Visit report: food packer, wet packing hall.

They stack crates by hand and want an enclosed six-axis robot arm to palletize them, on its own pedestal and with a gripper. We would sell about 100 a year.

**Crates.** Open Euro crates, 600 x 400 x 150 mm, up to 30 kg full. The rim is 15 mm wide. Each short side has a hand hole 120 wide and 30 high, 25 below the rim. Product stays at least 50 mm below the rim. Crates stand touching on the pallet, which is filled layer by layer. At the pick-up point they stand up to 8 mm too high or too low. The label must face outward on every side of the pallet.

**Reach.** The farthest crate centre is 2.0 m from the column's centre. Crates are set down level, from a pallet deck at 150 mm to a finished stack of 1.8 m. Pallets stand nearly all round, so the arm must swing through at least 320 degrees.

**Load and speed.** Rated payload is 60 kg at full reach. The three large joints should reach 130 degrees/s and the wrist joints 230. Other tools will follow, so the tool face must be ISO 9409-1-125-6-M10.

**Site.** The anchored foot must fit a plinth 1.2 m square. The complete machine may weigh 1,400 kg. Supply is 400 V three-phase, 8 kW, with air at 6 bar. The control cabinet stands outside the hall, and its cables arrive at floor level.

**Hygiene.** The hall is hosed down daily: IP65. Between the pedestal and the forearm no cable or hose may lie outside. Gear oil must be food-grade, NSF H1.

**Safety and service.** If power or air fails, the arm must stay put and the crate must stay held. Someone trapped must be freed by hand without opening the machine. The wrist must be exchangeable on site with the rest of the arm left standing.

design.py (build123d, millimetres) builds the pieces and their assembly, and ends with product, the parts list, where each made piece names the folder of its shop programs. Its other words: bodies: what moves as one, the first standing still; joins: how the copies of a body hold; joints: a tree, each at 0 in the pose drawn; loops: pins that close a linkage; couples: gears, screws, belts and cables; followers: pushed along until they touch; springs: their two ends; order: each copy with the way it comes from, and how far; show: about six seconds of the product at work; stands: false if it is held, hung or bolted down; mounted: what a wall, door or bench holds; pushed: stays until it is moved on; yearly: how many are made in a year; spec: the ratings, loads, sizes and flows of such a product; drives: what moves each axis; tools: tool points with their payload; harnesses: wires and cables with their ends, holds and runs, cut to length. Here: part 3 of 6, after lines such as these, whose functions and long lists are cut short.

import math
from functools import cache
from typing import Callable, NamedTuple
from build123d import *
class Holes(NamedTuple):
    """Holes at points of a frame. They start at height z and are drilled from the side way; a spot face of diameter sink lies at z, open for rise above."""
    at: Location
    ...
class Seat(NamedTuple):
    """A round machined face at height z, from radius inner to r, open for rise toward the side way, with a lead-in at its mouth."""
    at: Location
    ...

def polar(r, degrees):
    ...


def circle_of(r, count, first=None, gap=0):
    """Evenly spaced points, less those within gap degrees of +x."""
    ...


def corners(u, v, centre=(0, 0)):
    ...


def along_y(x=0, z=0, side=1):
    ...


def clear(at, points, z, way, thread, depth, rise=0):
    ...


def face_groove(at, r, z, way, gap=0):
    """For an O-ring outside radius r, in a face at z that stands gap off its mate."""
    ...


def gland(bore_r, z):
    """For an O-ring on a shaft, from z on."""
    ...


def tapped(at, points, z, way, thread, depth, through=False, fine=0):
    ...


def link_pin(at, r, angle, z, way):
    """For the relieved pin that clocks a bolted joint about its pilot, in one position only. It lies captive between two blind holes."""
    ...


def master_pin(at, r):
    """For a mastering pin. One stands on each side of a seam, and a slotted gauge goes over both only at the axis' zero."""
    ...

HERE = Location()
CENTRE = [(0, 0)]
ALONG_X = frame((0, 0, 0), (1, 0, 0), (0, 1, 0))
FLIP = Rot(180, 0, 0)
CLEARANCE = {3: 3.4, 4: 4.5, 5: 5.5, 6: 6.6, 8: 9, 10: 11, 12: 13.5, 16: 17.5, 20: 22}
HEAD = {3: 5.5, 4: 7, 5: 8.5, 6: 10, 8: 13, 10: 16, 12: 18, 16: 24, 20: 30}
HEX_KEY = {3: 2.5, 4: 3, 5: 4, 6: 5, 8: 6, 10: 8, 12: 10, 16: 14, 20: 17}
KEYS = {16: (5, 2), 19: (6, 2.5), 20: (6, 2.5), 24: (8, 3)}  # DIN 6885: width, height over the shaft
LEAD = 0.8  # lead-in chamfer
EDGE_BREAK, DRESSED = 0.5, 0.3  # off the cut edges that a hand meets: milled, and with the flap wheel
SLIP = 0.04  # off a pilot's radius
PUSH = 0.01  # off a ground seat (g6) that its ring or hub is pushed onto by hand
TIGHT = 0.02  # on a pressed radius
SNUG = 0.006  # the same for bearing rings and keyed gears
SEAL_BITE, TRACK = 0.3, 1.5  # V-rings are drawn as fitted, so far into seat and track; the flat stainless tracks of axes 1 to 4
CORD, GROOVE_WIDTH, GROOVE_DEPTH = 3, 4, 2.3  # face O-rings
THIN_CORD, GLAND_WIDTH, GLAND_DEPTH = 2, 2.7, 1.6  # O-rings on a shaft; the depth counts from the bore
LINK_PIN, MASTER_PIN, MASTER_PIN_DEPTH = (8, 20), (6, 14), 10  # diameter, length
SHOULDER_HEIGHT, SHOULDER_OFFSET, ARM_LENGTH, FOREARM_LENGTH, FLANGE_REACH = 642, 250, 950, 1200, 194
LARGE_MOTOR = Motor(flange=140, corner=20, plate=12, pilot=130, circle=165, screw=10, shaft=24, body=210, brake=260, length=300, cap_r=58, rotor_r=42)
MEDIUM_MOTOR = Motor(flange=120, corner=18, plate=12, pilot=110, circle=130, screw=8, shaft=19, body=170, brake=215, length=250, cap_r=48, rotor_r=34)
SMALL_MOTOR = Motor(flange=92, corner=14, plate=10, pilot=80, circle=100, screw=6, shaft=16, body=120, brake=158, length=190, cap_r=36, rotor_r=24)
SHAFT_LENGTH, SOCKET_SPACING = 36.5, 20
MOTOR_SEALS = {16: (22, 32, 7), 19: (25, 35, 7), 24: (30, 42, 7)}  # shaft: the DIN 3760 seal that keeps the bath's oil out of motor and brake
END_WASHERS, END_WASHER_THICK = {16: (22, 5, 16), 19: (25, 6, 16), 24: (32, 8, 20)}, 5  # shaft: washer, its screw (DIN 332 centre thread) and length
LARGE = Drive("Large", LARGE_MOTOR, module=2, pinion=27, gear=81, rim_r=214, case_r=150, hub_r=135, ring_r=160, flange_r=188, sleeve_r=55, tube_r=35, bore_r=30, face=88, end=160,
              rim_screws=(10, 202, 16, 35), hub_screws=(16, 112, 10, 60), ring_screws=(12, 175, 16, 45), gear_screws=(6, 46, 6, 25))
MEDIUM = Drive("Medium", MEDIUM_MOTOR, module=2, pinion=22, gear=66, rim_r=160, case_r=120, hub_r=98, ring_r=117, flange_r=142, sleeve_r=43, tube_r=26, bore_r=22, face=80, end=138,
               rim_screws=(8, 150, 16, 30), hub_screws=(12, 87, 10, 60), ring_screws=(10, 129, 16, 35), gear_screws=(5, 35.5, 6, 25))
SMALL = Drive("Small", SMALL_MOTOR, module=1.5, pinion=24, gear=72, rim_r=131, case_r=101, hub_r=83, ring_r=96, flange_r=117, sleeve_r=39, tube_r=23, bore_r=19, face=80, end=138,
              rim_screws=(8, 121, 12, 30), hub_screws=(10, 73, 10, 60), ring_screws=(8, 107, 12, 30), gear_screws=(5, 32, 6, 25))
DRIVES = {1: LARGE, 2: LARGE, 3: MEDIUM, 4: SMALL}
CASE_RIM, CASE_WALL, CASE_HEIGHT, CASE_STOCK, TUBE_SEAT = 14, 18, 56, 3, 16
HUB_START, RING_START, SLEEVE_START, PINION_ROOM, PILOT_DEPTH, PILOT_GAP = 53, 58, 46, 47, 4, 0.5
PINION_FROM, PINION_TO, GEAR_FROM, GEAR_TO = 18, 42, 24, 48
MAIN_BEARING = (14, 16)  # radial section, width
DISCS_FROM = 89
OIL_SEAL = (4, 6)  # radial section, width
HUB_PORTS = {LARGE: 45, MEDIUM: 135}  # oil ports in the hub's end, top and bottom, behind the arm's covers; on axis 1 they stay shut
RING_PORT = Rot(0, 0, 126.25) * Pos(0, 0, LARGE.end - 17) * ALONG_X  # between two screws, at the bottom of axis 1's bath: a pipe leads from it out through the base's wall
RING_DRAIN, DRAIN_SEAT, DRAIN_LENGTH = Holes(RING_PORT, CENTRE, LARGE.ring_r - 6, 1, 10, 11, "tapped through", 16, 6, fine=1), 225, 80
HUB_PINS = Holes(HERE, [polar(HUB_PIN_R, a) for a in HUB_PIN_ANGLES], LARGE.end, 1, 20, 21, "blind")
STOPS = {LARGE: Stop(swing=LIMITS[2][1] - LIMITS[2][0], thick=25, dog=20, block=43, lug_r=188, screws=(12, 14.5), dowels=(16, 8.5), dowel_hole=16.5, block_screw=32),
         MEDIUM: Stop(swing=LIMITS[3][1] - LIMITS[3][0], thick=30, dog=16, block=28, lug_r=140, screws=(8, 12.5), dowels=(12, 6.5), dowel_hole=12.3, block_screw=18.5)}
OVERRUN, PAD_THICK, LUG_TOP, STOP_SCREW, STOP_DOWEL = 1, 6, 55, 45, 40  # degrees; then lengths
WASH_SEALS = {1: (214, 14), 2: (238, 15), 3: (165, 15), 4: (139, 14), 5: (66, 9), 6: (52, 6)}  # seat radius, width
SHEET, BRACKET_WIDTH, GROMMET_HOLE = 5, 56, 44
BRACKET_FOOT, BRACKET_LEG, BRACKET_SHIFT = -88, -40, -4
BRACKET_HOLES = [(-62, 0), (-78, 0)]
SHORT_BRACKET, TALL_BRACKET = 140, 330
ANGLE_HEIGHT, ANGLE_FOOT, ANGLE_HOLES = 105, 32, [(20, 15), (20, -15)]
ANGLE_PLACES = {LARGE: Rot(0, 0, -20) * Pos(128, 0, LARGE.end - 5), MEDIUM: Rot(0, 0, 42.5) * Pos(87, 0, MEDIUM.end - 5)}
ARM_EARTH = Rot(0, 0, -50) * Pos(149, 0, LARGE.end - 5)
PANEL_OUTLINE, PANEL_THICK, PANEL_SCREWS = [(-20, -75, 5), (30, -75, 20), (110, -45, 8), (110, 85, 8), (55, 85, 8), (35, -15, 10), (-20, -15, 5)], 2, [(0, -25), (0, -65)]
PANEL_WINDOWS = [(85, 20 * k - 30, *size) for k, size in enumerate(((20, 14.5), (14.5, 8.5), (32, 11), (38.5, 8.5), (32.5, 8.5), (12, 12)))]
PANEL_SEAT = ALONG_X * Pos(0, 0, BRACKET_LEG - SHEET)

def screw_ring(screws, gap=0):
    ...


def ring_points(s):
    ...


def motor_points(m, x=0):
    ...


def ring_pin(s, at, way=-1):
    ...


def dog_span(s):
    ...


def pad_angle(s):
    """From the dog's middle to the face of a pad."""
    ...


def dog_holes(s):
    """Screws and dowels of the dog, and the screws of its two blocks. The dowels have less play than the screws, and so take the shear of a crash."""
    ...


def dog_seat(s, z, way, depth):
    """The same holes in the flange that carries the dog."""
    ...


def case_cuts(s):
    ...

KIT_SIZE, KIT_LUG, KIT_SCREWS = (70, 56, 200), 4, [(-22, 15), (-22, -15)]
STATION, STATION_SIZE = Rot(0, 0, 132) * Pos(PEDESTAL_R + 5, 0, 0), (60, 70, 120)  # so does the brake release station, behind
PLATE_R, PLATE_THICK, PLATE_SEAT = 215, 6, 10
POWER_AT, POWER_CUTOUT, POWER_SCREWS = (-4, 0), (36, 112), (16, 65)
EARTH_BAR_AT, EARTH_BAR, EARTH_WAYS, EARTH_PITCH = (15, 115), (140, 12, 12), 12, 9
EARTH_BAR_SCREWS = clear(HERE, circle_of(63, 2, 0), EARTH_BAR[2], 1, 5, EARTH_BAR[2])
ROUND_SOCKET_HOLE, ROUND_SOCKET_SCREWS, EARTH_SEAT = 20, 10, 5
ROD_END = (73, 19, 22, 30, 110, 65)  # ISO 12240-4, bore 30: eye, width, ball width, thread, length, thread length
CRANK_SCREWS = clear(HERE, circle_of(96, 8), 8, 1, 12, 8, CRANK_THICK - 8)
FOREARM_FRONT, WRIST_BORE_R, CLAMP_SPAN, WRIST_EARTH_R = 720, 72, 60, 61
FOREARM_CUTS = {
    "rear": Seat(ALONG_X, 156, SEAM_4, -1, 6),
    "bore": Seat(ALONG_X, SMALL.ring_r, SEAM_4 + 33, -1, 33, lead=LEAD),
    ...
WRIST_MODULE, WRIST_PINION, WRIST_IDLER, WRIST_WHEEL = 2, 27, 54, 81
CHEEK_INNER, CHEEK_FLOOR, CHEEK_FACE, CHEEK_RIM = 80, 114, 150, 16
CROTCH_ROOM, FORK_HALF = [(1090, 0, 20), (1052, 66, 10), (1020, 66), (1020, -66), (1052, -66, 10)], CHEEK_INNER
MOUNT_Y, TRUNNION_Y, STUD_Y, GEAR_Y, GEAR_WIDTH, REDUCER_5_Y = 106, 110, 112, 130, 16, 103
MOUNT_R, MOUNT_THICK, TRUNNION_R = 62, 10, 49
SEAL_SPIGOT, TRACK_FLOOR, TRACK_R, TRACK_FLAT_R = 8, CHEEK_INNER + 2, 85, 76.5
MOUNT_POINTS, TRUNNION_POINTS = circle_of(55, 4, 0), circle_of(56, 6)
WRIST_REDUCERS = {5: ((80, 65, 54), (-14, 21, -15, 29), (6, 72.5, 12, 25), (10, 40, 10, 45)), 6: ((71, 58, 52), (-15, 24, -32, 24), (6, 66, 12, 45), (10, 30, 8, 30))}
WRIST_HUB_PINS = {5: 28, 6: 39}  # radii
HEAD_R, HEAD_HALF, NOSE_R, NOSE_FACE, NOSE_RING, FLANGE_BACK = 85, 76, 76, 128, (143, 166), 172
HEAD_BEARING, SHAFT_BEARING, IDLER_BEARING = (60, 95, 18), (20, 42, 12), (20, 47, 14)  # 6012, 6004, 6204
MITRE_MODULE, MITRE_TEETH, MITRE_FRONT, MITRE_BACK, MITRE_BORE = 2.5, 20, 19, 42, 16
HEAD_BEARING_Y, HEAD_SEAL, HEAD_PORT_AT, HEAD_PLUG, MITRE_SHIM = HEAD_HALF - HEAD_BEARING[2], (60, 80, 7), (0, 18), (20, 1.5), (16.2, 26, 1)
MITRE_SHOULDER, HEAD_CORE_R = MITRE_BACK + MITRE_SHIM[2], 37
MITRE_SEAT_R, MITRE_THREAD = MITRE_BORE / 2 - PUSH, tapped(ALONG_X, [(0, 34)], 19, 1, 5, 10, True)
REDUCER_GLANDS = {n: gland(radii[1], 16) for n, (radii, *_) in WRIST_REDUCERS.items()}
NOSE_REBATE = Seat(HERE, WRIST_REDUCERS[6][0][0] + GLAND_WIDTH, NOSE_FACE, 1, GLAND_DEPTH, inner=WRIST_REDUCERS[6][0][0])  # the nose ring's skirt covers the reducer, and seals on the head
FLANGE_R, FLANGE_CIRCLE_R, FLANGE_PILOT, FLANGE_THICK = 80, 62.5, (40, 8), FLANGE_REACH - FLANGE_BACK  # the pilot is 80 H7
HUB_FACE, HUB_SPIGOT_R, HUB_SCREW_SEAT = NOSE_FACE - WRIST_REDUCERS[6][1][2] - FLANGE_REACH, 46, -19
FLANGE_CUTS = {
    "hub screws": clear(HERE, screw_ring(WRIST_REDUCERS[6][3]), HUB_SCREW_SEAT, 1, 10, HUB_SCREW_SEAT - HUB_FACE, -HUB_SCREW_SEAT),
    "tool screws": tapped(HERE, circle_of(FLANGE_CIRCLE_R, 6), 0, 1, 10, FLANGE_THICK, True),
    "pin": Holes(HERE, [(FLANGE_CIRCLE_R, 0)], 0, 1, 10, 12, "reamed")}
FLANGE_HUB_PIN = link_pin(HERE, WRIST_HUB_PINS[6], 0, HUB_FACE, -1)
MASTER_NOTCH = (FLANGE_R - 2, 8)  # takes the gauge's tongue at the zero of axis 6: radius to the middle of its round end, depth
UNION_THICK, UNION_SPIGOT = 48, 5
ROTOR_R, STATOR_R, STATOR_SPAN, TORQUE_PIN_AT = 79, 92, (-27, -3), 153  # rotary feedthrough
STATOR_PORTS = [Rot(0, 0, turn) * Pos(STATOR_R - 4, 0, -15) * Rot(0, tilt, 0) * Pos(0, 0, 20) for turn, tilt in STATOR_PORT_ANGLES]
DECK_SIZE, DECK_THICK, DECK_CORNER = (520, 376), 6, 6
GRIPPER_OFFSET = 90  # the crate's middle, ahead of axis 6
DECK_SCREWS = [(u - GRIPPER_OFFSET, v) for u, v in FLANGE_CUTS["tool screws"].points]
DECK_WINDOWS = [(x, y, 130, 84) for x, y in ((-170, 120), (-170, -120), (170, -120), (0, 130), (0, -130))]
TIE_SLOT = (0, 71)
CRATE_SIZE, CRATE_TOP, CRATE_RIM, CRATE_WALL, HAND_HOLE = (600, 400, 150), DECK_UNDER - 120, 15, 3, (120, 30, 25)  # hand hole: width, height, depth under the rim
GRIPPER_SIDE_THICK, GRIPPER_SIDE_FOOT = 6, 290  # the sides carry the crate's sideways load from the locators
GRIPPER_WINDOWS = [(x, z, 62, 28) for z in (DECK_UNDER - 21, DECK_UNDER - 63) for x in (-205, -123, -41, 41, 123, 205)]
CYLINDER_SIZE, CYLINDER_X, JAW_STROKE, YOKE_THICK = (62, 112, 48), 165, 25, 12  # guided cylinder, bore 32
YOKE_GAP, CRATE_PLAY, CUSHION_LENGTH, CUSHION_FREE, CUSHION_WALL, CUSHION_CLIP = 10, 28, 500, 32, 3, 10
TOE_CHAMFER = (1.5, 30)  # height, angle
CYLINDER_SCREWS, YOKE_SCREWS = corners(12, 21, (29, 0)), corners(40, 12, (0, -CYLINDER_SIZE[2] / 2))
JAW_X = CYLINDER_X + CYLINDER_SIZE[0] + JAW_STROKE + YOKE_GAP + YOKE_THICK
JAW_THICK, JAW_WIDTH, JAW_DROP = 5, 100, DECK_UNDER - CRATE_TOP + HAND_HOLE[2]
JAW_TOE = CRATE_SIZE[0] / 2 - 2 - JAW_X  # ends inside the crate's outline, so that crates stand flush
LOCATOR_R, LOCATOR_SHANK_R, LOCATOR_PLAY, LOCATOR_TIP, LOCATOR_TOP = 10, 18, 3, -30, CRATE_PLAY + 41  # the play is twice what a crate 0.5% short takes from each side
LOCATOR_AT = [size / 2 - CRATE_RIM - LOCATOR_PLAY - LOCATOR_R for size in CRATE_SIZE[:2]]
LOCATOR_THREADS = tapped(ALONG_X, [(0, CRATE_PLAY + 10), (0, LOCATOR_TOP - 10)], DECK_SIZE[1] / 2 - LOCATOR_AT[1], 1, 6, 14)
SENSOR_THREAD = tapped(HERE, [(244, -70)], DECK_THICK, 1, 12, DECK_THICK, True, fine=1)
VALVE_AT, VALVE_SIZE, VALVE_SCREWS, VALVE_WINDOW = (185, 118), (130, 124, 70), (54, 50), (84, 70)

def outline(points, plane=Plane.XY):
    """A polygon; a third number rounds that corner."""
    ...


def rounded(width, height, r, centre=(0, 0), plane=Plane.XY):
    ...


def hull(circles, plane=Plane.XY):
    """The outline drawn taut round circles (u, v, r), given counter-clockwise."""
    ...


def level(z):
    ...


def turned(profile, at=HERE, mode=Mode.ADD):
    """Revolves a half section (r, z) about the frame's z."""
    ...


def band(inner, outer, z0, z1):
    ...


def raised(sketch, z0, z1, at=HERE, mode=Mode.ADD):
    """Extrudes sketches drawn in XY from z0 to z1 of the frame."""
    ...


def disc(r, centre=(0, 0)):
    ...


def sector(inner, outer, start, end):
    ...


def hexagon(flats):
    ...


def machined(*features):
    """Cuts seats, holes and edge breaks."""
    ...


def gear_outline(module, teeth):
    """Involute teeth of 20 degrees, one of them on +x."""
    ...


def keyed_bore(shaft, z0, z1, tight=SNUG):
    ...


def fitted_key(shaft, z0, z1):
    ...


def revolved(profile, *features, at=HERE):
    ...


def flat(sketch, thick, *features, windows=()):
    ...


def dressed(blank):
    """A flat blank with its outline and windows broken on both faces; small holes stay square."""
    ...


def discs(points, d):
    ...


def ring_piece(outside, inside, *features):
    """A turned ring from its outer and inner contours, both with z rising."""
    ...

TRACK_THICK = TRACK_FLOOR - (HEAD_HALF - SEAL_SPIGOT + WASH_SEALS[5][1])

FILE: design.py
TRACK_OUTSIDE = [(TRACK_R - 0.1, 0), (TRACK_R - 0.1, TRACK_FLOOR - FORK_HALF), (TRACK_FLAT_R, TRACK_THICK)]
TRACK_INSIDE = [(WASH_SEALS[5][0], 0), (WASH_SEALS[5][0], TRACK_THICK)]


def make_wrist_seal_track():
    return ring_piece(TRACK_OUTSIDE, TRACK_INSIDE)


MOUNT_OUTSIDE = [(MOUNT_R - SLIP - LEAD, 0), (MOUNT_R - SLIP, LEAD), (MOUNT_R - SLIP, MOUNT_THICK)]
MOUNT_BORE_R = WRIST_MODULE * (WRIST_PINION / 2 + 1) + 2
MOUNT_INSIDE = [(SMALL_MOTOR.pilot / 2 + LEAD, 0), (SMALL_MOTOR.pilot / 2, LEAD), (SMALL_MOTOR.pilot / 2, PILOT_DEPTH), (MOUNT_BORE_R, PILOT_DEPTH), (MOUNT_BORE_R, MOUNT_THICK)]
MOUNT_GLAND, MOUNT_GROOVE = gland(MOUNT_R, 2), face_groove(HERE, MOUNT_BORE_R + 2, PILOT_DEPTH, -1, PILOT_GAP)
MOUNT_CUTS = [clear(HERE, MOUNT_POINTS, MOUNT_THICK, 1, 6, MOUNT_THICK), tapped(HERE, motor_points(SMALL_MOTOR), MOUNT_THICK, 1, 6, MOUNT_THICK, True)]


def make_motor_mount():
    return ring_piece(MOUNT_OUTSIDE, MOUNT_INSIDE, MOUNT_GLAND, MOUNT_GROOVE, *MOUNT_CUTS)


# The tilt reducer alone places the head along axis 5. The 6012 floats: its turning outer ring is pressed into the head, and its standing inner ring slides on the trunnion.
HEAD_FLOAT, TRUNNION_SEAT_R = 0.5, HEAD_BEARING[0] / 2 - PUSH
TRUNNION_FROM, TRUNNION_TO = HEAD_BEARING_Y - 10, TRUNNION_Y + MOUNT_THICK
TRUNNION_OUTSIDE = [(30 - LEAD, TRUNNION_FROM), (TRUNNION_SEAT_R, TRUNNION_FROM + 2), (TRUNNION_SEAT_R, HEAD_HALF + HEAD_FLOAT), (34, HEAD_HALF + HEAD_FLOAT), (34, CHEEK_INNER + 2), (TRUNNION_R - SLIP - LEAD, CHEEK_INNER + 2),
                    (TRUNNION_R - SLIP, CHEEK_INNER + 2 + LEAD), (TRUNNION_R - SLIP, TRUNNION_Y), (MOUNT_R, TRUNNION_Y), (MOUNT_R, TRUNNION_TO)]
JOURNAL_R, SHAFT_SEAT_R, IDLER_SEAT_R = SHAFT_BEARING[0] / 2 + SNUG, SHAFT_BEARING[1] / 2 - SNUG, IDLER_BEARING[1] / 2 - SNUG
TRUNNION_INSIDE = [(21.5, TRUNNION_FROM), (SHAFT_SEAT_R, TRUNNION_FROM + 0.5), (SHAFT_SEAT_R, TRUNNION_FROM + 12), (18, TRUNNION_FROM + 12),
                   (18, TRUNNION_TO - 12), (SHAFT_SEAT_R, TRUNNION_TO - 12), (SHAFT_SEAT_R, TRUNNION_TO - 0.5), (21.5, TRUNNION_TO)]
TRUNNION_SCREWS = clear(HERE, TRUNNION_POINTS, TRUNNION_TO, 1, 6, MOUNT_THICK)
TRUNNION_GLAND, SHAFT_SEAL = gland(TRUNNION_R, CHEEK_INNER + 8), (20, 36, 7)


def make_trunnion():
    return ring_piece(TRUNNION_OUTSIDE, TRUNNION_INSIDE, TRUNNION_GLAND, TRUNNION_SCREWS)


CLIP_Y, CLIP_GROOVE = GEAR_Y + GEAR_WIDTH, (9.5, 1.3)  # DIN 471 for a shaft of 20: radius, width
CLIP_SEAT = Seat(HERE, 12, CLIP_Y, 1, CLIP_GROOVE[1], inner=CLIP_GROOVE[0])
WHEEL_SEAT_R = 10 - PUSH  # the wrist's two wheels are pushed onto their keys by hand, so that no press force passes a bearing, and circlips keep them
SHAFT_OUTSIDE = [(7.5, MITRE_FRONT), (MITRE_SEAT_R, MITRE_FRONT + 0.5), (MITRE_SEAT_R, MITRE_SHOULDER), (13, MITRE_SHOULDER), (13, TRUNNION_FROM), (JOURNAL_R, TRUNNION_FROM),
                 (JOURNAL_R, TRUNNION_TO - 1), (WHEEL_SEAT_R, TRUNNION_TO), (WHEEL_SEAT_R, CHEEK_FACE - LEAD), (10 - LEAD, CHEEK_FACE)]
SHAFT_KEYS = [(MITRE_BORE, 31, 16), (20, 133, 20)]  # shaft, middle, length


def key_outline(shaft, length):
    width = KEYS[shaft][0]
    return hull([(0, side * (length - width) / 2, width / 2) for side in (1, -1)])


def key_place(shaft, middle):
    return Pos(shaft / 2 + KEYS[shaft][1] - KEYS[shaft][0], 0, middle) * ALONG_X


def make_cross_shaft():
    with BuildPart() as shaft:
        turned([(0, MITRE_FRONT), *SHAFT_OUTSIDE, (0, CHEEK_FACE)])
        machined(CLIP_SEAT)
        for d, middle, length in SHAFT_KEYS:
            raised(key_outline(d, length), 0, 6, key_place(d, middle), Mode.SUBTRACT)
    return shaft.part


STUD_OUTSIDE = [(8 + TIGHT - LEAD, STUD_Y - 19), (8 + TIGHT, STUD_Y - 19 + LEAD), (8 + TIGHT, STUD_Y), (13, STUD_Y), (13, CLIP_Y - IDLER_BEARING[2]),
                (JOURNAL_R, CLIP_Y - IDLER_BEARING[2]), (JOURNAL_R, CHEEK_FACE - LEAD), (10 - LEAD, CHEEK_FACE)]


def make_idler_stud():
    return revolved([(0, STUD_OUTSIDE[0][1]), *STUD_OUTSIDE, (0, CHEEK_FACE)], CLIP_SEAT)


IDLER_INSIDE = [(20.5, GEAR_Y), (20.5, CLIP_Y - IDLER_BEARING[2]), (IDLER_SEAT_R, CLIP_Y - IDLER_BEARING[2]), (IDLER_SEAT_R, CHEEK_FACE - 0.5), (IDLER_SEAT_R + 0.5, CHEEK_FACE)]
BORE_CLIP_SEAT = Seat(HERE, 24.75, CLIP_Y, 1, 1.85)  # DIN 472 for a bore of 47
WHEEL_HUB_R = 16


def make_idler_gear():
    with BuildPart() as gear:
        raised(gear_outline(WRIST_MODULE, WRIST_IDLER), GEAR_Y, CHEEK_FACE)
        turned([(0, GEAR_Y), *IDLER_INSIDE, (0, CHEEK_FACE)], mode=Mode.SUBTRACT)
        machined(BORE_CLIP_SEAT)
    return gear.part


WHEEL_HUB = [(13.4, TRUNNION_TO), (WHEEL_HUB_R, TRUNNION_TO + 1.5), (WHEEL_HUB_R, GEAR_Y)]


def make_wrist_gear():
    with BuildPart() as gear:
        raised(gear_outline(WRIST_MODULE, WRIST_WHEEL), GEAR_Y, CLIP_Y)
        turned([(0, TRUNNION_TO), *WHEEL_HUB, (0, GEAR_Y)])
        keyed_bore(20, TRUNNION_TO, CLIP_Y, tight=0)
    return gear.part


def washer_recess(shaft):
    return Seat(HERE, END_WASHERS[shaft][0] / 2 + 0.5, PINION_TO - END_WASHER_THICK, 1, END_WASHER_THICK)


def pinion(module, teeth, shaft):
    with BuildPart() as gear:
        raised(gear_outline(module, teeth), PINION_FROM, PINION_TO)
        keyed_bore(shaft, PINION_FROM, PINION_TO)
        machined(washer_recess(shaft))
    return gear.part


def make_wrist_pinion():
    return pinion(WRIST_MODULE, WRIST_PINION, SMALL_MOTOR.shaft)


SKIRT_END, SKIRT_BORE_R = NOSE_FACE + 0.2, NOSE_REBATE.inner + 0.2
NOSE_OUTSIDE = [(NOSE_R - DRESSED, SKIRT_END), (NOSE_R, SKIRT_END + DRESSED), (NOSE_R, NOSE_RING[1] - 0.5), (NOSE_R - 0.5, NOSE_RING[1])]
NOSE_INSIDE = [(NOSE_REBATE.r, SKIRT_END), (NOSE_REBATE.r, NOSE_FACE + GLAND_DEPTH), (SKIRT_BORE_R, NOSE_FACE + GLAND_DEPTH), (SKIRT_BORE_R, NOSE_RING[0]), *((53, z) for z in NOSE_RING)]
NOSE_SCREWS = clear(HERE, screw_ring(WRIST_REDUCERS[6][2]), NOSE_RING[0] + 15.5, 1, 6, 15.5, 7.5)
TORQUE_PIN_THREAD = tapped(along_y(z=TORQUE_PIN_AT, side=-1), CENTRE, NOSE_R, 1, 6, 11)
NOSE_MASTER = master_pin(along_y(z=TORQUE_PIN_AT), NOSE_R)  # serves axes 5 and 6


def make_nose_ring():
    return ring_piece(NOSE_OUTSIDE, NOSE_INSIDE, NOSE_SCREWS, TORQUE_PIN_THREAD, NOSE_MASTER)


FLANGE_NECK_R = WASH_SEALS[6][0]
FLANGE_OUTSIDE = [(FLANGE_NECK_R - LEAD, HUB_FACE - 2.5), (FLANGE_NECK_R, HUB_FACE - 2.5 + LEAD), (FLANGE_NECK_R, -FLANGE_THICK), (FLANGE_R - EDGE_BREAK, -FLANGE_THICK), (FLANGE_R, EDGE_BREAK - FLANGE_THICK), (FLANGE_R, -1), (FLANGE_R - 1, 0)]
FLANGE_INSIDE = [(HUB_SPIGOT_R + 0.5, HUB_FACE - 2.5), (HUB_SPIGOT_R, HUB_FACE - 2), (HUB_SPIGOT_R, HUB_FACE), (14, HUB_FACE), (14, -FLANGE_PILOT[1]),
                 (FLANGE_PILOT[0], -FLANGE_PILOT[1]), (FLANGE_PILOT[0], -LEAD), (FLANGE_PILOT[0] + LEAD, 0)]


def make_tool_flange():
    r, depth = MASTER_NOTCH
    with BuildPart() as flange:
        turned([*FLANGE_OUTSIDE, *reversed(FLANGE_INSIDE)])
        machined(*FLANGE_CUTS.values(), FLANGE_HUB_PIN)
        raised(hull([(0, v, MASTER_PIN[0] / 2) for v in (r, r + 10)]), -depth, 0, mode=Mode.SUBTRACT)
    return flange.part


# ---------------------------------------------------------------- Drive cartridges

def case_profile(s):
    """The casting, with its stock and draft."""
    stock, top = CASE_STOCK, CASE_HEIGHT + CASE_STOCK
    return [(s.tube_r - 5, -stock), (s.rim_r + stock + 0.5, -stock), (s.rim_r + stock, CASE_RIM + stock), (s.case_r + 4, CASE_RIM + stock), (s.case_r + 1, CASE_RIM + stock + 3), (s.case_r, top),
            (s.pocket_r + 0.5, top), (s.pocket_r - 0.5, CASE_WALL + 2), (s.pocket_r - 2.5, CASE_WALL), (s.tube_r - 4, CASE_WALL)]


def case_skin(s):
    with BuildPart() as skin:
        turned(case_profile(s))
        if s in STOPS:
            half = 180 - STOPS[s].swing / 2 - OVERRUN - pad_angle(s)
            foot = outline([polar(r, side * half) for r, side in ((s.case_r - 4, -1), (STOPS[s].lug_r, -1), (STOPS[s].lug_r, 1), (s.case_r - 4, 1))], level(CASE_RIM))
            extrude(foot, LUG_TOP - CASE_RIM, taper=1.5)
    return skin.part


def gear_case(s):
    with BuildPart() as case:
        add(case_skin(s))
        machined(*case_cuts(s).values())
    return case.part


def stop_dog(s):
    return flat(sector(*dog_span(s), 180 - STOPS[s].dog, 180 + STOPS[s].dog), STOPS[s].thick, *dog_holes(s)[:2])


def block_screw(s):
    screws = dog_holes(s)[2]
    return screws._replace(points=screws.points[:1])


def crush_block(s):
    return flat(sector(*dog_span(s), 180 + STOPS[s].dog, 180 + STOPS[s].block), STOPS[s].thick, block_screw(s))


def make_large_crush_block():
    return crush_block(LARGE)


def make_medium_crush_block():
    return crush_block(MEDIUM)


def make_large_stop_dog():
    return stop_dog(LARGE)


def make_medium_stop_dog():
    return stop_dog(MEDIUM)


def tube_contours(s):
    seat = s.tube_r - 1 + 1.5 * TIGHT
    outside = [(seat - 0.5, 0), (seat, 1), (seat, TUBE_SEAT), (s.tube_r, TUBE_SEAT), (s.tube_r, s.end - 8.5), (s.tube_r - LEAD, s.end - 6.5)]
    return outside, [(s.bore_r + 1, 0), (s.bore_r, 2), (s.bore_r, s.end - 8.5), (s.bore_r + 1, s.end - 6.5)]


def tube_gland(s):
    return gland(s.tube_r + 0.1, s.end - 13)


def centre_gear_inside(s):
    return [(s.tube_r + 1.5, GEAR_FROM), (s.tube_r + 1.5, SLEEVE_START), (s.sleeve_r, SLEEVE_START), (s.sleeve_r, GEAR_TO - 0.5), (s.sleeve_r + 0.5, GEAR_TO)]


def centre_gear_screws(s):
    return clear(HERE, screw_ring(s.gear_screws), GEAR_FROM + 7, -1, s.gear_screws[0], SLEEVE_START - GEAR_FROM - 7, 7)


def centre_gear(s):
    with BuildPart() as gear:
        raised(gear_outline(s.module, s.gear), GEAR_FROM, GEAR_TO)
        turned([(0, GEAR_FROM), *centre_gear_inside(s), (0, GEAR_TO)], mode=Mode.SUBTRACT)
        machined(centre_gear_screws(s))
    return gear.part


def make_large_gear_case():
    return gear_case(LARGE)


def make_large_cable_tube():
    return ring_piece(*tube_contours(LARGE), tube_gland(LARGE))


def make_large_centre_gear():
    return centre_gear(LARGE)


def make_large_pinion():
    return pinion(LARGE.module, LARGE.pinion, LARGE_MOTOR.shaft)


def make_medium_gear_case():
    return gear_case(MEDIUM)


def make_medium_cable_tube():
    return ring_piece(*tube_contours(MEDIUM), tube_gland(MEDIUM))


def make_medium_centre_gear():
    return centre_gear(MEDIUM)


def make_medium_pinion():
    return pinion(MEDIUM.module, MEDIUM.pinion, MEDIUM_MOTOR.shaft)


def make_small_gear_case():
    return gear_case(SMALL)


def make_small_cable_tube():
    return ring_piece(*tube_contours(SMALL), tube_gland(SMALL))


def make_small_centre_gear():
    return centre_gear(SMALL)


def make_small_pinion():
    return pinion(SMALL.module, SMALL.pinion, SMALL_MOTOR.shaft)


# ---------------------------------------------------------------- Harness brackets

def panel_threads(height):
    return tapped(Pos(0, 0, height) * PANEL_SEAT, PANEL_SCREWS, 0, -1, 5, SHEET, True)


def make_plug_panel():
    return flat(outline(PANEL_OUTLINE), PANEL_THICK, windows=[rounded(w, h, 0.5, (u, v)) for u, v, w, h in PANEL_WINDOWS] + discs(PANEL_SCREWS, CLEARANCE[5]))


def harness_bracket(height):
    t, leg, half = SHEET, BRACKET_LEG, BRACKET_WIDTH / 2
    side = [(BRACKET_FOOT, 0), (leg, 0, 2 * t + 1), (leg, height - t, t + 1), (half, height - t), (half, height), (leg - t, height, 2 * t + 1), (leg - t, t, t + 1), (BRACKET_FOOT, t)]
    with BuildPart() as bracket:
        extrude(outline(side, Plane.XZ), half, both=True)
        machined(clear(HERE, BRACKET_HOLES, t, 1, 6, t), Holes(HERE, CENTRE, height, 1, GROMMET_HOLE, t), panel_threads(height))
    return bracket.part


def make_short_harness_bracket():
    return harness_bracket(SHORT_BRACKET)


def make_tall_harness_bracket():
    return harness_bracket(TALL_BRACKET)


def make_harness_angle():
    t, half = SHEET, BRACKET_WIDTH / 2
    with BuildPart() as angle:
        extrude(outline([(0, 0, 2 * t + 1), (ANGLE_FOOT, 0), (ANGLE_FOOT, t), (t, t, t + 1), (t, ANGLE_HEIGHT + half), (0, ANGLE_HEIGHT + half)], Plane.XZ), half, both=True)
        machined(clear(HERE, ANGLE_HOLES, t, 1, 6, t), Holes(ALONG_X, [(0, ANGLE_HEIGHT)], t, 1, GROMMET_HOLE, t))
    return angle.part


def make_harness_plate():
    return flat(hull([(CLAMP_SPAN, 0, 9), (0, 1, 29), (-CLAMP_SPAN, 0, 9), (0, -1, 29)]), SHEET, windows=[disc(GROMMET_HOLE / 2), *discs(FOREARM_CUTS["clamp"].points, CLEARANCE[6])])


# ---------------------------------------------------------------- Gripper

DECK_DOWEL = Holes(HERE, [(FLANGE_CIRCLE_R - GRIPPER_OFFSET, 0)], DECK_THICK, 1, 10, DECK_THICK, "reamed through")
DECK_EARTH = tapped(HERE, [(140, -30)], DECK_THICK, 1, 6, DECK_THICK, True)


def gripper_deck_blank():
    screws = [(side * (CYLINDER_X + u), v) for side in (1, -1) for u, v in CYLINDER_SCREWS] + corners(*VALVE_SCREWS, VALVE_AT)
    windows = [rounded(w, h, 15, (x, y)) for x, y, w, h in DECK_WINDOWS] + [rounded(*VALVE_WINDOW, 10, VALVE_AT), rounded(14, 6, 2, TIE_SLOT), disc(FLANGE_PILOT[0] + 0.1, (-GRIPPER_OFFSET, 0))]
    return flat(rounded(*DECK_SIZE, DECK_CORNER), DECK_THICK, SENSOR_THREAD, DECK_DOWEL, DECK_EARTH, windows=windows + discs(screws, CLEARANCE[6]) + discs(DECK_SCREWS, CLEARANCE[10]))


def make_gripper_deck():
    return dressed(gripper_deck_blank())


LOCATOR_OUTSIDE = [(3, LOCATOR_TIP), (LOCATOR_R, LOCATOR_TIP / 2), (LOCATOR_R, CRATE_PLAY), (LOCATOR_SHANK_R, CRATE_PLAY), (LOCATOR_SHANK_R, LOCATOR_TOP - 1), (LOCATOR_SHANK_R - 1, LOCATOR_TOP)]


def make_crate_locator():
    """z = 0 at the crate's rim; the flat lies on the gripper's side."""
    return revolved([(0, LOCATOR_TIP), *LOCATOR_OUTSIDE, (0, LOCATOR_TOP)], Seat(ALONG_X, 2 * LOCATOR_TOP, LOCATOR_THREADS.z, 1, 2), LOCATOR_THREADS)


def gripper_side_blank():
    top, half = 4 - UNION_THICK, DECK_SIZE[0] / 2
    edge = outline([(GRIPPER_SIDE_FOOT, CRATE_TOP + CRATE_PLAY, 5), (half, top, 12), (-half, top, 12), (-GRIPPER_SIDE_FOOT, CRATE_TOP + CRATE_PLAY, 5)])
    screws = [(side * LOCATOR_AT[0], CRATE_TOP + z) for side in (1, -1) for _, z in LOCATOR_THREADS.points]
    return flat(edge, GRIPPER_SIDE_THICK, windows=[rounded(w, h, 8, (x, z)) for x, z, w, h in GRIPPER_WINDOWS] + discs(screws, CLEARANCE[6]))


def make_gripper_side():
    return dressed(gripper_side_blank())


JAW_SCREWS = clear(ALONG_X, YOKE_SCREWS, JAW_THICK, 1, 6, JAW_THICK)


def make_hook_jaw():
    t, (high, angle) = JAW_THICK, TOE_CHAMFER
    back = JAW_TOE - high / math.tan(math.radians(angle))
    side = [(0, -4), (0, -JAW_DROP - t, 2 * t + 1), (back, -JAW_DROP - t), (JAW_TOE, high - JAW_DROP - t), (JAW_TOE, -JAW_DROP - high), (back, -JAW_DROP), (t, -JAW_DROP, t + 1), (t, -4)]
    with BuildPart() as jaw:
        extrude(outline(side, Plane.XZ), JAW_WIDTH / 2, both=True)
        machined(JAW_SCREWS)
    return jaw.part


# ---------------------------------------------------------------- Bought parts

@cache
def make_cap_screw(d, length):
    with BuildPart() as screw:
        turned([(0, -length), (d / 2, -length), (d / 2, 0), (HEAD[d] / 2, 0), (HEAD[d] / 2, 0.9 * d), (HEAD[d] / 2 - 0.1 * d, d), (0, d)])
        raised(hexagon(HEX_KEY[d]), 0.45 * d, d, mode=Mode.SUBTRACT)
    return screw.part


def make_ring(bore, outside, width):
    return revolved(band(bore / 2, outside / 2, 0, width))


def make_circlip():
    with BuildPart() as clip:
        raised([disc(11.4, (-0.7, 0)), *discs([(11.3, 3.2), (11.3, -3.2)], 4.6)], 0, 1.2)
        raised([disc(CLIP_GROOVE[0]), rounded(10, 1.6, 0, (11, 0)), *discs([(11.5, 3.2), (11.5, -3.2)], 2)], 0, 1.2, mode=Mode.SUBTRACT)
    return clip.part


def make_bore_circlip():
    ears = [(19.5, 5.5), (19.5, -5.5)]
    with BuildPart() as clip:
        raised(disc(BORE_CLIP_SEAT.r), 0, 1.75)
        raised(disc(21.4, (1, 0)), 0, 1.75, mode=Mode.SUBTRACT)
        raised(discs(ears, 5.5), 0, 1.75)
        raised([rounded(12, 5, 0, (21, 0)), *discs(ears, 2.5)], 0, 1.75, mode=Mode.SUBTRACT)
    return clip.part


def make_dowel(d, length):
    return revolved([(0, 0), (d / 2 - 1, 0), (d / 2, 1), (d / 2, length - 1), (d / 2 - 1, length), (0, length)])


def make_diamond_pin(d, length, seated):
    """Pressed in as far as seated; the rest is relieved along y, toward the pilot or round dowel, so that it only clocks."""
    r, tip = d / 2, 5 * d / 16
    with BuildPart() as pin:
        turned([(0, 0), (r - 1, 0), (r + SNUG, 1), (r + SNUG, seated - 1), (r - TIGHT, seated), (r - TIGHT, length - 1), (r - 1, length), (0, length)])
        raised([outline([(0, tip * side), (2 * tip * side, tip / 5 * side), (2 * tip * side, d * side), (-2 * tip * side, d * side), (-2 * tip * side, tip / 5 * side)]) for side in (1, -1)], seated, length, mode=Mode.SUBTRACT)
    return pin.part


def make_spring_pin(length):
    r = HUB_PINS.d / 2 + SNUG
    with BuildPart() as pin:
        turned([(r - 4, 0), (r - 1, 0), (r, 3), (r, length - 3), (r - 1, length), (r - 4, length)])
        raised(rounded(r, 1, 0, (r, 0)), 0, length, mode=Mode.SUBTRACT)
    return pin.part


def make_bearing_ring(size, outer):
    bore, outside, width = size
    race = bore + 0.32 * (outside - bore)
    return make_ring(race + 0.1, outside, width) if outer else make_ring(bore, race, width)


def o_ring_size(groove):
    """Bore and cord."""
    return (round(2 * groove.inner - 0.5, 1), THIN_CORD) if groove.rise in (GLAND_WIDTH, GLAND_DEPTH) else (2 * groove.inner + 1, CORD)


def make_o_ring(groove):
    bore, cord = o_ring_size(groove)
    with BuildPart() as ring:
        Torus((bore + cord) / 2, cord / 2)
    return ring.part


def wash_seal_width(n):
    return WASH_SEALS[n][1] - TRACK * (n in DRIVES)


def make_wash_seal(n):
    """A V-ring: its body is stretched onto a spigot, and its lip is bent back by the face opposite."""
    r, width = WASH_SEALS[n][0], wash_seal_width(n)
    body = 0.6 * width
    return revolved([(r - SEAL_BITE, 0), (r + 6, 0), (r + 6, body), (r + 1.5, body), (r + 7.5, width + SEAL_BITE), (r + 5, width + SEAL_BITE), (r - SEAL_BITE, body + 1)])


def make_oil_plug(d=10, length=10, height=5):
    r = d / 2
    with BuildPart() as plug:
        turned([(0, -length), (r, -length), (r, 0), (r + 2.5, 0), (r + 2.5, height - 1), (r + 1.5, height), (0, height)])
        raised(hexagon(r), height - 5, height, mode=Mode.SUBTRACT)
    return plug.part


def make_catch_bowl():
    with BuildPart() as bowl:
        raised(hexagon(17), 0, 6)
        turned([(0, -PLATE_THICK), (6, -PLATE_THICK), (6, 6), (16, 6), (16, 70, 8), (0, 70)])
        turned([(0, -PLATE_THICK), (4, -PLATE_THICK), (4, 9), (14, 9), (14, 68, 6), (0, 68)], mode=Mode.SUBTRACT)
    return bowl.part


def make_earth_bar():
    length, width, height = EARTH_BAR
    ways = [((k - (EARTH_WAYS - 1) / 2) * EARTH_PITCH, 0) for k in range(EARTH_WAYS)]
    return flat(rounded(length, width, 1), height, EARTH_BAR_SCREWS, Holes(HERE, ways, height, 1, 5, 9))


def make_release_station():
    """Housing, lug, selector knob and shrouded button; z = 0 is the pedestal's top."""
    depth, width, height = STATION_SIZE
    with BuildPart() as station:
        raised(rounded(depth, width, 6, (depth / 2, 0)), -height, KIT_LUG)
        raised(rounded(50, 48, 4, (-10, 0)), 0, KIT_LUG)
        raised(discs([(0, -0.27 * height), (0, -0.7 * height)], 32), depth, depth + 12, ALONG_X)
        raised(rounded(8, 30, 3, (0, -0.27 * height)), depth + 12, depth + 26, ALONG_X)
        raised(disc(12, (0, -0.7 * height)), depth + 8, depth + 12, ALONG_X, Mode.SUBTRACT)
        machined(clear(HERE, KIT_SCREWS, KIT_LUG, 1, 6, KIT_LUG))
    return station.part


def make_grommet(bore):
    r = GROMMET_HOLE / 2
    return revolved([(bore / 2, -SHEET - 5), (r + 3, -SHEET - 5), (r + 3, -SHEET), (r, -SHEET), (r, 0), (r + 3, 0), (r + 3, 5), (bore / 2, 5)])


def make_stud_part(thread, length, flats, height, bore=0):
    """A hexagon on a threaded stud: plugs, fittings, standoffs and switches."""
    with BuildPart() as part:
        raised(hexagon(flats), 0, height)
        raised(disc(thread / 2), -length, 0)
        if bore:
            raised(disc(bore / 2), 2 if bore == thread else -length, height, mode=Mode.SUBTRACT)
    return part.part


def make_earth_stud():
    with BuildPart() as stud:
        raised(disc(3), -PLATE_THICK, EARTH_SEAT + 10)
        raised(hexagon(10), 0, EARTH_SEAT)
        raised(disc(5.5), EARTH_SEAT + 1, EARTH_SEAT + 2)
        raised(hexagon(10), EARTH_SEAT + 2, EARTH_SEAT + 7)
    return stud.part


def pad_size(s):
    inner, outer = dog_span(s)
    return outer - inner - 1, STOPS[s].thick - 1


def make_stop_buffer(s):
    return flat(rounded(*pad_size(s), 1), PAD_THICK)


def make_lifting_eye():
    with BuildPart() as eye:
        turned([(0, -36), (12, -36), (12, 0), (25, 0), (25, 8), (14, 19), (0, 19)])
        with Locations((0, 0, 48)):
            Torus(35, 10, rotation=(90, 0, 0))
    return eye.part


def motor_seal_seat(m):
    _, outside, width = MOTOR_SEALS[m.shaft]
    return Seat(HERE, outside / 2, PILOT_DEPTH - PILOT_GAP - width, 1, width)


def make_motor_stator(m):
    with BuildPart() as stator:
        raised(rounded(m.flange, m.flange, m.corner), -m.body, 0)
        relief = HEAD[m.screw] + 4
        raised([rounded(relief + 30, relief + 30, relief / 2, (u + math.copysign(15, u), v + math.copysign(15, v))) for u, v in motor_points(m)], -m.body, -m.plate, mode=Mode.SUBTRACT)
        raised(disc(m.pilot / 2 - 0.02), 0, PILOT_DEPTH - PILOT_GAP)
        journal = m.shaft / 2 + 3.05
        turned([(0, -m.body), (journal, -m.body), (journal, 12 - m.body), (m.rotor_r + 0.8, 12 - m.body), (m.rotor_r + 0.8, -14), (journal, -14), (journal, PILOT_DEPTH), (0, PILOT_DEPTH)], mode=Mode.SUBTRACT)
        machined(motor_seal_seat(m), clear(HERE, motor_points(m), -m.plate, -1, m.screw, m.plate))
    return stator.part


def centre_thread(m):
    return tapped(HERE, CENTRE, SHAFT_LENGTH, 1, *END_WASHERS[m.shaft][1:])


def make_end_washer(outside, d, _):
    return revolved([(CLEARANCE[d] / 2, -END_WASHER_THICK), (outside / 2, -END_WASHER_THICK), (outside / 2, 0), (1.12 * d, 0), (CLEARANCE[d] / 2, CLEARANCE[d] / 2 - 1.12 * d)])


def make_end_screw(_, d, length):
    with BuildPart() as screw:
        turned([(0, -length), (d / 2, -length), (d / 2, -0.62 * d), (1.12 * d, 0), (0, 0)])
        raised(hexagon(HEX_KEY[d] - 1), -0.4 * d, 0, mode=Mode.SUBTRACT)
    return screw.part


def make_set_screw(d, length):
    with BuildPart() as screw:
        turned(band(0, d / 2, -length, 0))
        raised(hexagon(d / 2), -3, 0, mode=Mode.SUBTRACT)
    return screw.part


def make_motor_rotor(m):
    r, journal = m.shaft / 2, m.shaft / 2 + 3
    with BuildPart() as rotor:
        turned([(0, -m.brake - 10), (5, -m.brake - 10), (5, 2 - m.brake), (journal, 2 - m.brake), (journal, 14 - m.body), (m.rotor_r, 14 - m.body), (m.rotor_r, -16), (journal, -16),
                (journal, PINION_FROM), (r, PINION_FROM), (r, SHAFT_LENGTH), (0, SHAFT_LENGTH)])
        fitted_key(m.shaft, PINION_FROM + 1, SHAFT_LENGTH - 0.5)
        machined(centre_thread(m))
    return rotor.part


def make_motor_brake(m):
    return revolved(band(m.shaft / 2 + 3.5, m.cap_r + 5, -m.brake, -m.body))


def motor_sockets(m):
    """The mouths of the power and the signal socket. The small motor's are sunk into its side, so that it passes its window plugged; the others' are behind."""
    if m is SMALL_MOTOR:
        return [Pos(m.cap_r - 10, side * SOCKET_SPACING / 2, 18 - m.length) * ALONG_X for side in (1, -1)]
    return [Pos(m.cap_r / 2, side * SOCKET_SPACING, -m.length) * FLIP for side in (1, -1)]

def make_motor_encoder(m):
    with BuildPart() as cap:
        turned([(0, -m.length), (m.cap_r, -m.length, 4), (m.cap_r, -m.brake), (5.5, -m.brake), (5.5, -m.brake - 12), (0, -m.brake - 12)])
        for socket in motor_sockets(m):
            raised(rounded(36, 26, 1), 0, 12, socket, Mode.SUBTRACT)
            raised([rounded(5, 5, 0, p) for p in corners(3, 3)], -11, 0, socket, Mode.SUBTRACT)
    return cap.part


def main_bearing_places(s):
    return [RING_START + 9, s.end - 37]


def oil_seal_places(s):
    return [RING_START + 1, s.end - 13]


def main_bearing_profile(s, z=0, play=0):
    return band(s.hub_r - MAIN_BEARING[0] / 4 - play, s.hub_r + MAIN_BEARING[0] / 2, z - play, z + MAIN_BEARING[1] + play)


def hub_ports(s):
    return Holes(HERE, circle_of(s.hub_r - 11, 2, HUB_PORTS[s]), s.end - 12, 1, 10, 12, "tapped", 16, 5, fine=1)


@cache
def reducer_holes(s):
    """The holes of hub, ring and input sleeve."""
    thread, grip = s.ring_screws[0], s.face - RING_START
    holes = {"hub": [tapped(HERE, screw_ring(s.hub_screws, gap=30), HUB_START, -1, s.hub_screws[0], 28)],
             "ring": [clear(HERE, ring_points(s), RING_START + 9, -1, thread, grip - 9, 9) if s is SMALL else tapped(HERE, ring_points(s), s.face, 1, thread, grip, True)],
             "input": [tapped(HERE, screw_ring(s.gear_screws), SLEEVE_START, -1, s.gear_screws[0], 13)]}
    holes["ring"].append(ring_pin(s, HERE, 1))
    if s in ANGLE_PLACES:
        holes["ring"] += [tapped(ANGLE_PLACES[s], ANGLE_HOLES, 0, 1, 6, 11), *dog_seat(s, RING_START, -1, grip)]
        ports = hub_ports(s)
        holes["hub"] += [ports, Holes(HERE, ports.points, ports.z, 1, 8, ports.z - DISCS_FROM)]
    if s is LARGE:
        holes["ring"] += [tapped(ARM_EARTH, CENTRE, 0, 1, 6, 11), RING_DRAIN, Holes(RING_PORT, CENTRE, RING_DRAIN.z, 1, 6, RING_DRAIN.z - s.hub_r)]
        holes["hub"] += [tapped(HERE, CRANK_SCREWS.points, s.end, 1, 12, 22), HUB_PINS]
    return holes


def cycloid_discs(s, play=0):
    """Half section of the room in which the cycloid discs run."""
    r, z0, z1 = s.hub_r - 1.4 + play, DISCS_FROM - play, main_bearing_places(s)[1] - 3 + play
    return [(s.sleeve_r - 0.02 + play, z0), (r, z0), (r, z1), (s.sleeve_r - 0.02 + play, z1)]


def make_reducer_hub(s):
    bore, r, boss = s.sleeve_r + 0.05, s.hub_r - SLIP, s.hub_r - 20
    with BuildPart() as hub:
        turned([(bore, HUB_START), (r, HUB_START), (r, s.end - 7), (boss, s.end - 7), (boss, s.end), (s.sleeve_r, s.end), (s.sleeve_r, s.end - 4), (s.bore_r + 3, s.end - 4), (s.bore_r + 1.5, s.end - 6),
                (s.tube_r + 0.1, s.end - 6), (s.tube_r + 0.1, s.end - 14.5), (s.tube_r + 0.8, s.end - 16), (bore, s.end - 16), *reversed(cycloid_discs(s, 0.07))])
        for z in main_bearing_places(s):
            turned(main_bearing_profile(s, z, 0.05), mode=Mode.SUBTRACT)
        machined(*reducer_holes(s)["hub"])
    return hub.part


def make_reducer_ring(s):
    with BuildPart() as ring:
        turned([(s.hub_r + 0.5, RING_START), (s.flange_r, RING_START), (s.flange_r, s.face), (s.ring_r - SLIP, s.face), (s.ring_r - SLIP, s.end - 6), (s.ring_r - 1, s.end - 5), (s.hub_r + 0.5, s.end - 5)])
        for z in main_bearing_places(s):
            turned(main_bearing_profile(s, z), mode=Mode.SUBTRACT)
        rear, front = oil_seal_places(s)
        for z0, z1 in ((RING_START, rear + OIL_SEAL[1]), (front, s.end)):
            turned(band(s.hub_r, s.hub_r + OIL_SEAL[0], z0, z1), mode=Mode.SUBTRACT)
        machined(*reducer_holes(s)["ring"])
    return ring.part


def make_reducer_input(s):
    """The eccentric sleeve with its cycloid discs."""
    bore, r, end = s.tube_r + 1.5, s.sleeve_r - 0.02, s.end - 16.1
    return revolved([(bore, SLEEVE_START), (r, SLEEVE_START), *cycloid_discs(s), (r, end), (bore, end)], *reducer_holes(s)["input"])


def make_main_bearing(s):
    return revolved(main_bearing_profile(s))


def make_oil_seal(s):
    return revolved(band(s.hub_r - SLIP, s.hub_r + OIL_SEAL[0], 0, OIL_SEAL[1]))


@cache
def wrist_reducer_holes(n):
    _, (back, _, hub_back, hub_front), ring, hub = WRIST_REDUCERS[n]
    return {"ring": clear(HERE, screw_ring(ring), back, -1, ring[0], -back), "pin": link_pin(HERE, WRIST_HUB_PINS[n], 0, *((hub_front, 1) if n == 5 else (hub_back, -1))),
            "hub": clear(HERE, screw_ring(hub), hub_back + 15, -1, hub[0], hub_front - hub_back - 15, 15) if n == 5 else tapped(HERE, FLANGE_CUTS["hub screws"].points, hub_back, -1, hub[0], 18)}


def make_wrist_reducer_ring(n):
    (flange, body, hub), (back, front, _, _), _, _ = WRIST_REDUCERS[n]
    return revolved([(hub + 0.05, back), (flange, back), (flange, 0), (body - SLIP, 0), (body - SLIP, front), (hub + 0.05, front), (hub + 0.05, 12.05), (hub + 3.05, 12.05), (hub + 3.05, -6.05), (hub + 0.05, -6.05)],
                    wrist_reducer_holes(n)["ring"], REDUCER_GLANDS[n])


def make_wrist_reducer_hub(n):
    (_, _, hub), (_, _, back, front), _, _ = WRIST_REDUCERS[n]
    bore = ([(0, front), (0, front - 8), (16.05, front - 8), (16.05, front - 16), (13.05, front - 16), (13.05, back)] if n == 5 else
            [(13.05, front), (13.05, back + 28), (16.05, back + 28), (16.05, back + 20), (0, back + 20), (0, back)])
    spigot = [(hub - SLIP, back)] if n == 5 else [(HUB_SPIGOT_R - SLIP, back), (HUB_SPIGOT_R - SLIP, back + 3), (hub - SLIP, back + 3)]
    return revolved([*spigot, (hub - SLIP, -6), (hub + 3, -6), (hub + 3, 12), (hub - SLIP, 12), (hub - SLIP, front), *bore], wrist_reducer_holes(n)["hub"], wrist_reducer_holes(n)["pin"])


def make_tilt_reducer_input():
    """Drawn along axis 5, z outward from the middle of the wrist."""
    start = REDUCER_5_Y - WRIST_REDUCERS[5][1][3] + 8.1
    with BuildPart() as shaft:
        turned([(0, start), (16, start), (16, start + 7.8), (13, start + 7.8), (13, TRUNNION_TO), *SHAFT_OUTSIDE[-3:], (0, CHEEK_FACE)])
        machined(CLIP_SEAT)
        fitted_key(20, TRUNNION_TO + 3, CLIP_Y - 3)
    return shaft.part


def make_roll_reducer_input():
    """Drawn along axis 6, z outward from the middle of the wrist."""
    end = NOSE_FACE - WRIST_REDUCERS[6][1][2] - 20.1
    with BuildPart() as shaft:
        turned([(0, MITRE_FRONT), *SHAFT_OUTSIDE[:4], (13, end - 7.8), (16, end - 7.8), (16, end), (0, end)])
        raised(key_outline(*SHAFT_KEYS[0][::2]), 0, 6, key_place(*SHAFT_KEYS[0][:2]), Mode.SUBTRACT)
    return shaft.part


def make_mitre_gear():
    """Straight bevel gear, 1 : 1, its apex at the origin."""
    heel, step, points = MITRE_MODULE * MITRE_TEETH / 2, 360 / MITRE_TEETH, []
    flank = [(-5, 0.32), (-2, 0.3), (0, 0.242), (2, 0.175), (4, 0.095)]  # degrees off the pitch cone, half thickness in pitches
    for k in range(MITRE_TEETH):
        for side, rows in ((-1, flank), (1, flank[::-1])):
            points += [polar(math.tan(math.radians(45 + off)), (k + side * half) * step) for off, half in rows]
    with BuildPart() as gear:
        loft([outline([(u * z, v * z) for u, v in points], level(z)) for z in (15, heel + 4)], ruled=True)
        turned([(0, MITRE_FRONT), (16, MITRE_FRONT), (19.5, 15.5), (2 * heel - 15.5, 15.5), (heel - 3, heel + 3), (0, heel + 3)], mode=Mode.INTERSECT)
        turned(band(0, 19, heel + 2, MITRE_BACK))
        keyed_bore(MITRE_BORE, MITRE_FRONT, MITRE_BACK, tight=0)
        machined(MITRE_THREAD)
    return gear.part


def make_key(shaft, length):
    return flat(key_outline(shaft, length), KEYS[shaft][0])


def make_rod_end(bore):
    """The pin lies along y, the shank along +z."""
    eye, width, _, thread, length, _ = ROD_END
    with BuildPart() as end:
        turned(band(0, eye / 2, -width / 2, width / 2), along_y())
        turned([(0, 0), (width / 2 - 1, 0), (width / 2 - 1, eye / 2 - 5), (thread / 2, eye / 2 + 5), (thread / 2, length), (0, length)])
        Sphere(0.7 * bore + 0.05, rotation=(90, 0, 0), mode=Mode.SUBTRACT)
    return end.part


def make_rod_end_ball(bore):
    half = ROD_END[2] / 2
    with BuildPart() as ball:
        Sphere(0.7 * bore, rotation=(90, 0, 0))
        turned(band(bore / 2, bore, -half, half), along_y(), Mode.INTERSECT)
    return ball.part


def make_pressurising_unit():
    """Regulator, filter bowl and mounting lug; z = 0 is the pedestal's top."""
    depth, width, height = KIT_SIZE
    with BuildPart() as unit:
        raised(rounded(depth, width, 6, (depth / 2, 0)), -70, KIT_LUG)
        raised(rounded(50, width - 8, 4, (-10, 0)), 0, KIT_LUG)
        turned([(0, -height), (8, -height), (8, 14 - height), (24, 22 - height, 6), (24, 0), (17, 0), (17, 40, 3), (0, 40)], Pos(depth / 2, 0, 0))
        turned(band(0, 9, depth, depth + 24), ALONG_X * Pos(0, -20, 0))
        machined(clear(HERE, KIT_SCREWS, KIT_LUG, 1, 6, KIT_LUG))
    return unit.part


def make_power_socket():
    """A bulkhead housing of size 24 B; z = 0 is the face that bears on the plate."""
    with BuildPart() as socket:
        raised(rounded(44, 142, 4), 0, 4)
        raised(rounded(42, 118, 6), 4, 28)
        raised(rounded(POWER_CUTOUT[0] - 2, POWER_CUTOUT[1] - 2, 3), -12, 0)
        raised(rounded(35, 111, 3), 8, 28, mode=Mode.SUBTRACT)
        machined(clear(HERE, corners(*POWER_SCREWS), 4, 1, 4, 4))
    return socket.part


def make_round_socket():
    """M23 with a square flange."""
    with BuildPart() as socket:
        raised(rounded(27, 27, 3), 0, 3)
        turned([(0, -10), (9.5, -10), (9.5, 0), (10.5, 0), (10.5, 9), (11.5, 10), (11.5, 20), (9, 20), (9, 18), (0, 18)])
        machined(clear(HERE, corners(ROUND_SOCKET_SCREWS, ROUND_SOCKET_SCREWS), 3, 1, 3, 3))
    return socket.part


CYLINDER_THREADS = tapped(HERE, CYLINDER_SCREWS, 0, 1, 6, 12)
YOKE_THREADS = tapped(ALONG_X, YOKE_SCREWS, JAW_X - CYLINDER_X, 1, 6, YOKE_THICK, True)
VALVE_THREADS = tapped(HERE, corners(*VALVE_SCREWS), 0, -1, 6, 12)
GUIDE_RODS = [(side * 39, -CYLINDER_SIZE[2] / 2) for side in (1, -1)]


def make_cylinder_body():
    length, width, height = CYLINDER_SIZE
    with BuildPart() as body:
        raised(rounded(width, height, 4, (0, -height / 2)), 0, length, ALONG_X)
        raised(discs(GUIDE_RODS, 20.1), 2, length, ALONG_X, Mode.SUBTRACT)
        turned([(0, 10), (16, 10), (16, 20 + JAW_STROKE), (7.05, 20 + JAW_STROKE), (7.05, length), (0, length)], ALONG_X * Pos(0, -height / 2, 0), Mode.SUBTRACT)
        raised(disc(11, (length - 14, 0)), -height - 14, -height)  # the end lock
        machined(CYLINDER_THREADS)
    return body.part


def make_cylinder_rod():
    (_, width, height), face = CYLINDER_SIZE, JAW_X - CYLINDER_X
    with BuildPart() as rod:
        raised(rounded(width - 4, height - 6, 4, (0, -height / 2)), face - YOKE_THICK, face, ALONG_X)
        raised(discs(GUIDE_RODS, 20), 4 + JAW_STROKE, face - YOKE_THICK, ALONG_X)
        turned([(0, 10 + JAW_STROKE), (15.95, 10 + JAW_STROKE), (15.95, 20 + JAW_STROKE), (7, 20 + JAW_STROKE), (7, face - YOKE_THICK), (0, face - YOKE_THICK)], ALONG_X * Pos(0, -height / 2, 0))
        machined(YOKE_THREADS)
    return rod.part


def make_feedthrough_rotor():
    """A spigot of 80 and a dowel locate it on the flange (ISO 9409-1-125-6-M10), and the gripper's deck on it."""
    pilot, (low, high) = FLANGE_PILOT[0] - SLIP, STATOR_SPAN
    top = [(ROTOR_R, 0), (pilot, 0), (pilot, UNION_SPIGOT - LEAD), (pilot - LEAD, UNION_SPIGOT), (0, UNION_SPIGOT)]
    with BuildPart() as rotor:
        turned([(r, -UNION_THICK - z) for r, z in reversed(top)] + [(ROTOR_R, low + 6), (ROTOR_R + 5, low + 6), (ROTOR_R + 5, high - 6), (ROTOR_R, high - 6), *top])
        machined(clear(HERE, FLANGE_CUTS["tool screws"].points, 0, 1, 10, UNION_THICK))
        for z in (-16, -UNION_THICK):  # oblong, as the spigot sets the centre
            raised(hull([(FLANGE_CIRCLE_R + side / 2, 0, FLANGE_CUTS["pin"].d / 2) for side in (-1, 1)]), z, z + 16, mode=Mode.SUBTRACT)
    return rotor.part


def make_feedthrough_stator():
    (low, high), bore, pin = STATOR_SPAN, ROTOR_R + 0.05, FLANGE_REACH - TORQUE_PIN_AT
    with BuildPart() as stator:
        turned([(bore, low), (STATOR_R, low), (STATOR_R, high), (bore, high), (bore, high - 5.95), (bore + 5, high - 5.95), (bore + 5, low + 5.95), (bore, low + 5.95)])
        for port in STATOR_PORTS:
            turned(band(0, 9, -20, 0), port)
        raised(rounded(18, 4, 0, (0, FLANGE_R + 5)), high, pin + 8)
        turned(band(0, 4.1, FLANGE_R, STATOR_R), along_y(z=pin), Mode.SUBTRACT)
    return stator.part


def make_torque_pin():
    with BuildPart() as pin:
        turned([(0, -9), (3, -9), (3, 0), (4, 0), (4, 16), (6, 16), (6, 21), (0, 21)])
        raised(hexagon(4), 18, 21, mode=Mode.SUBTRACT)
    return pin.part


def make_rim_cushion():
    """Along x, as squeezed on the crate's rim at z = 0."""
    width, half = 2 * CUSHION_FREE - CRATE_PLAY - 2, CUSHION_LENGTH / 2
    bulb = lambda wall: rounded(width - 2 * wall, CRATE_PLAY + SEAL_BITE - 2 * wall, 13 - wall, (0, (CRATE_PLAY - SEAL_BITE) / 2))
    with BuildPart() as cushion:
        raised([bulb(0), rounded(GRIPPER_SIDE_THICK + 4, CUSHION_CLIP + 1, 0, (0, CRATE_PLAY + (CUSHION_CLIP - 1) / 2))], -half, half, ALONG_X)
        raised([bulb(CUSHION_WALL), rounded(GRIPPER_SIDE_THICK - 0.2, CUSHION_CLIP, 0, (0, CRATE_PLAY + CUSHION_CLIP / 2))], -half, half, ALONG_X, Mode.SUBTRACT)
    return cushion.part


def make_valve_box():
    with BuildPart() as box:
        raised(rounded(*VALVE_SIZE[:2], 20), 0, VALVE_SIZE[2])
        fillet(box.edges().group_by(Axis.Z)[-1], 18)
        machined(VALVE_THREADS)
    return box.part
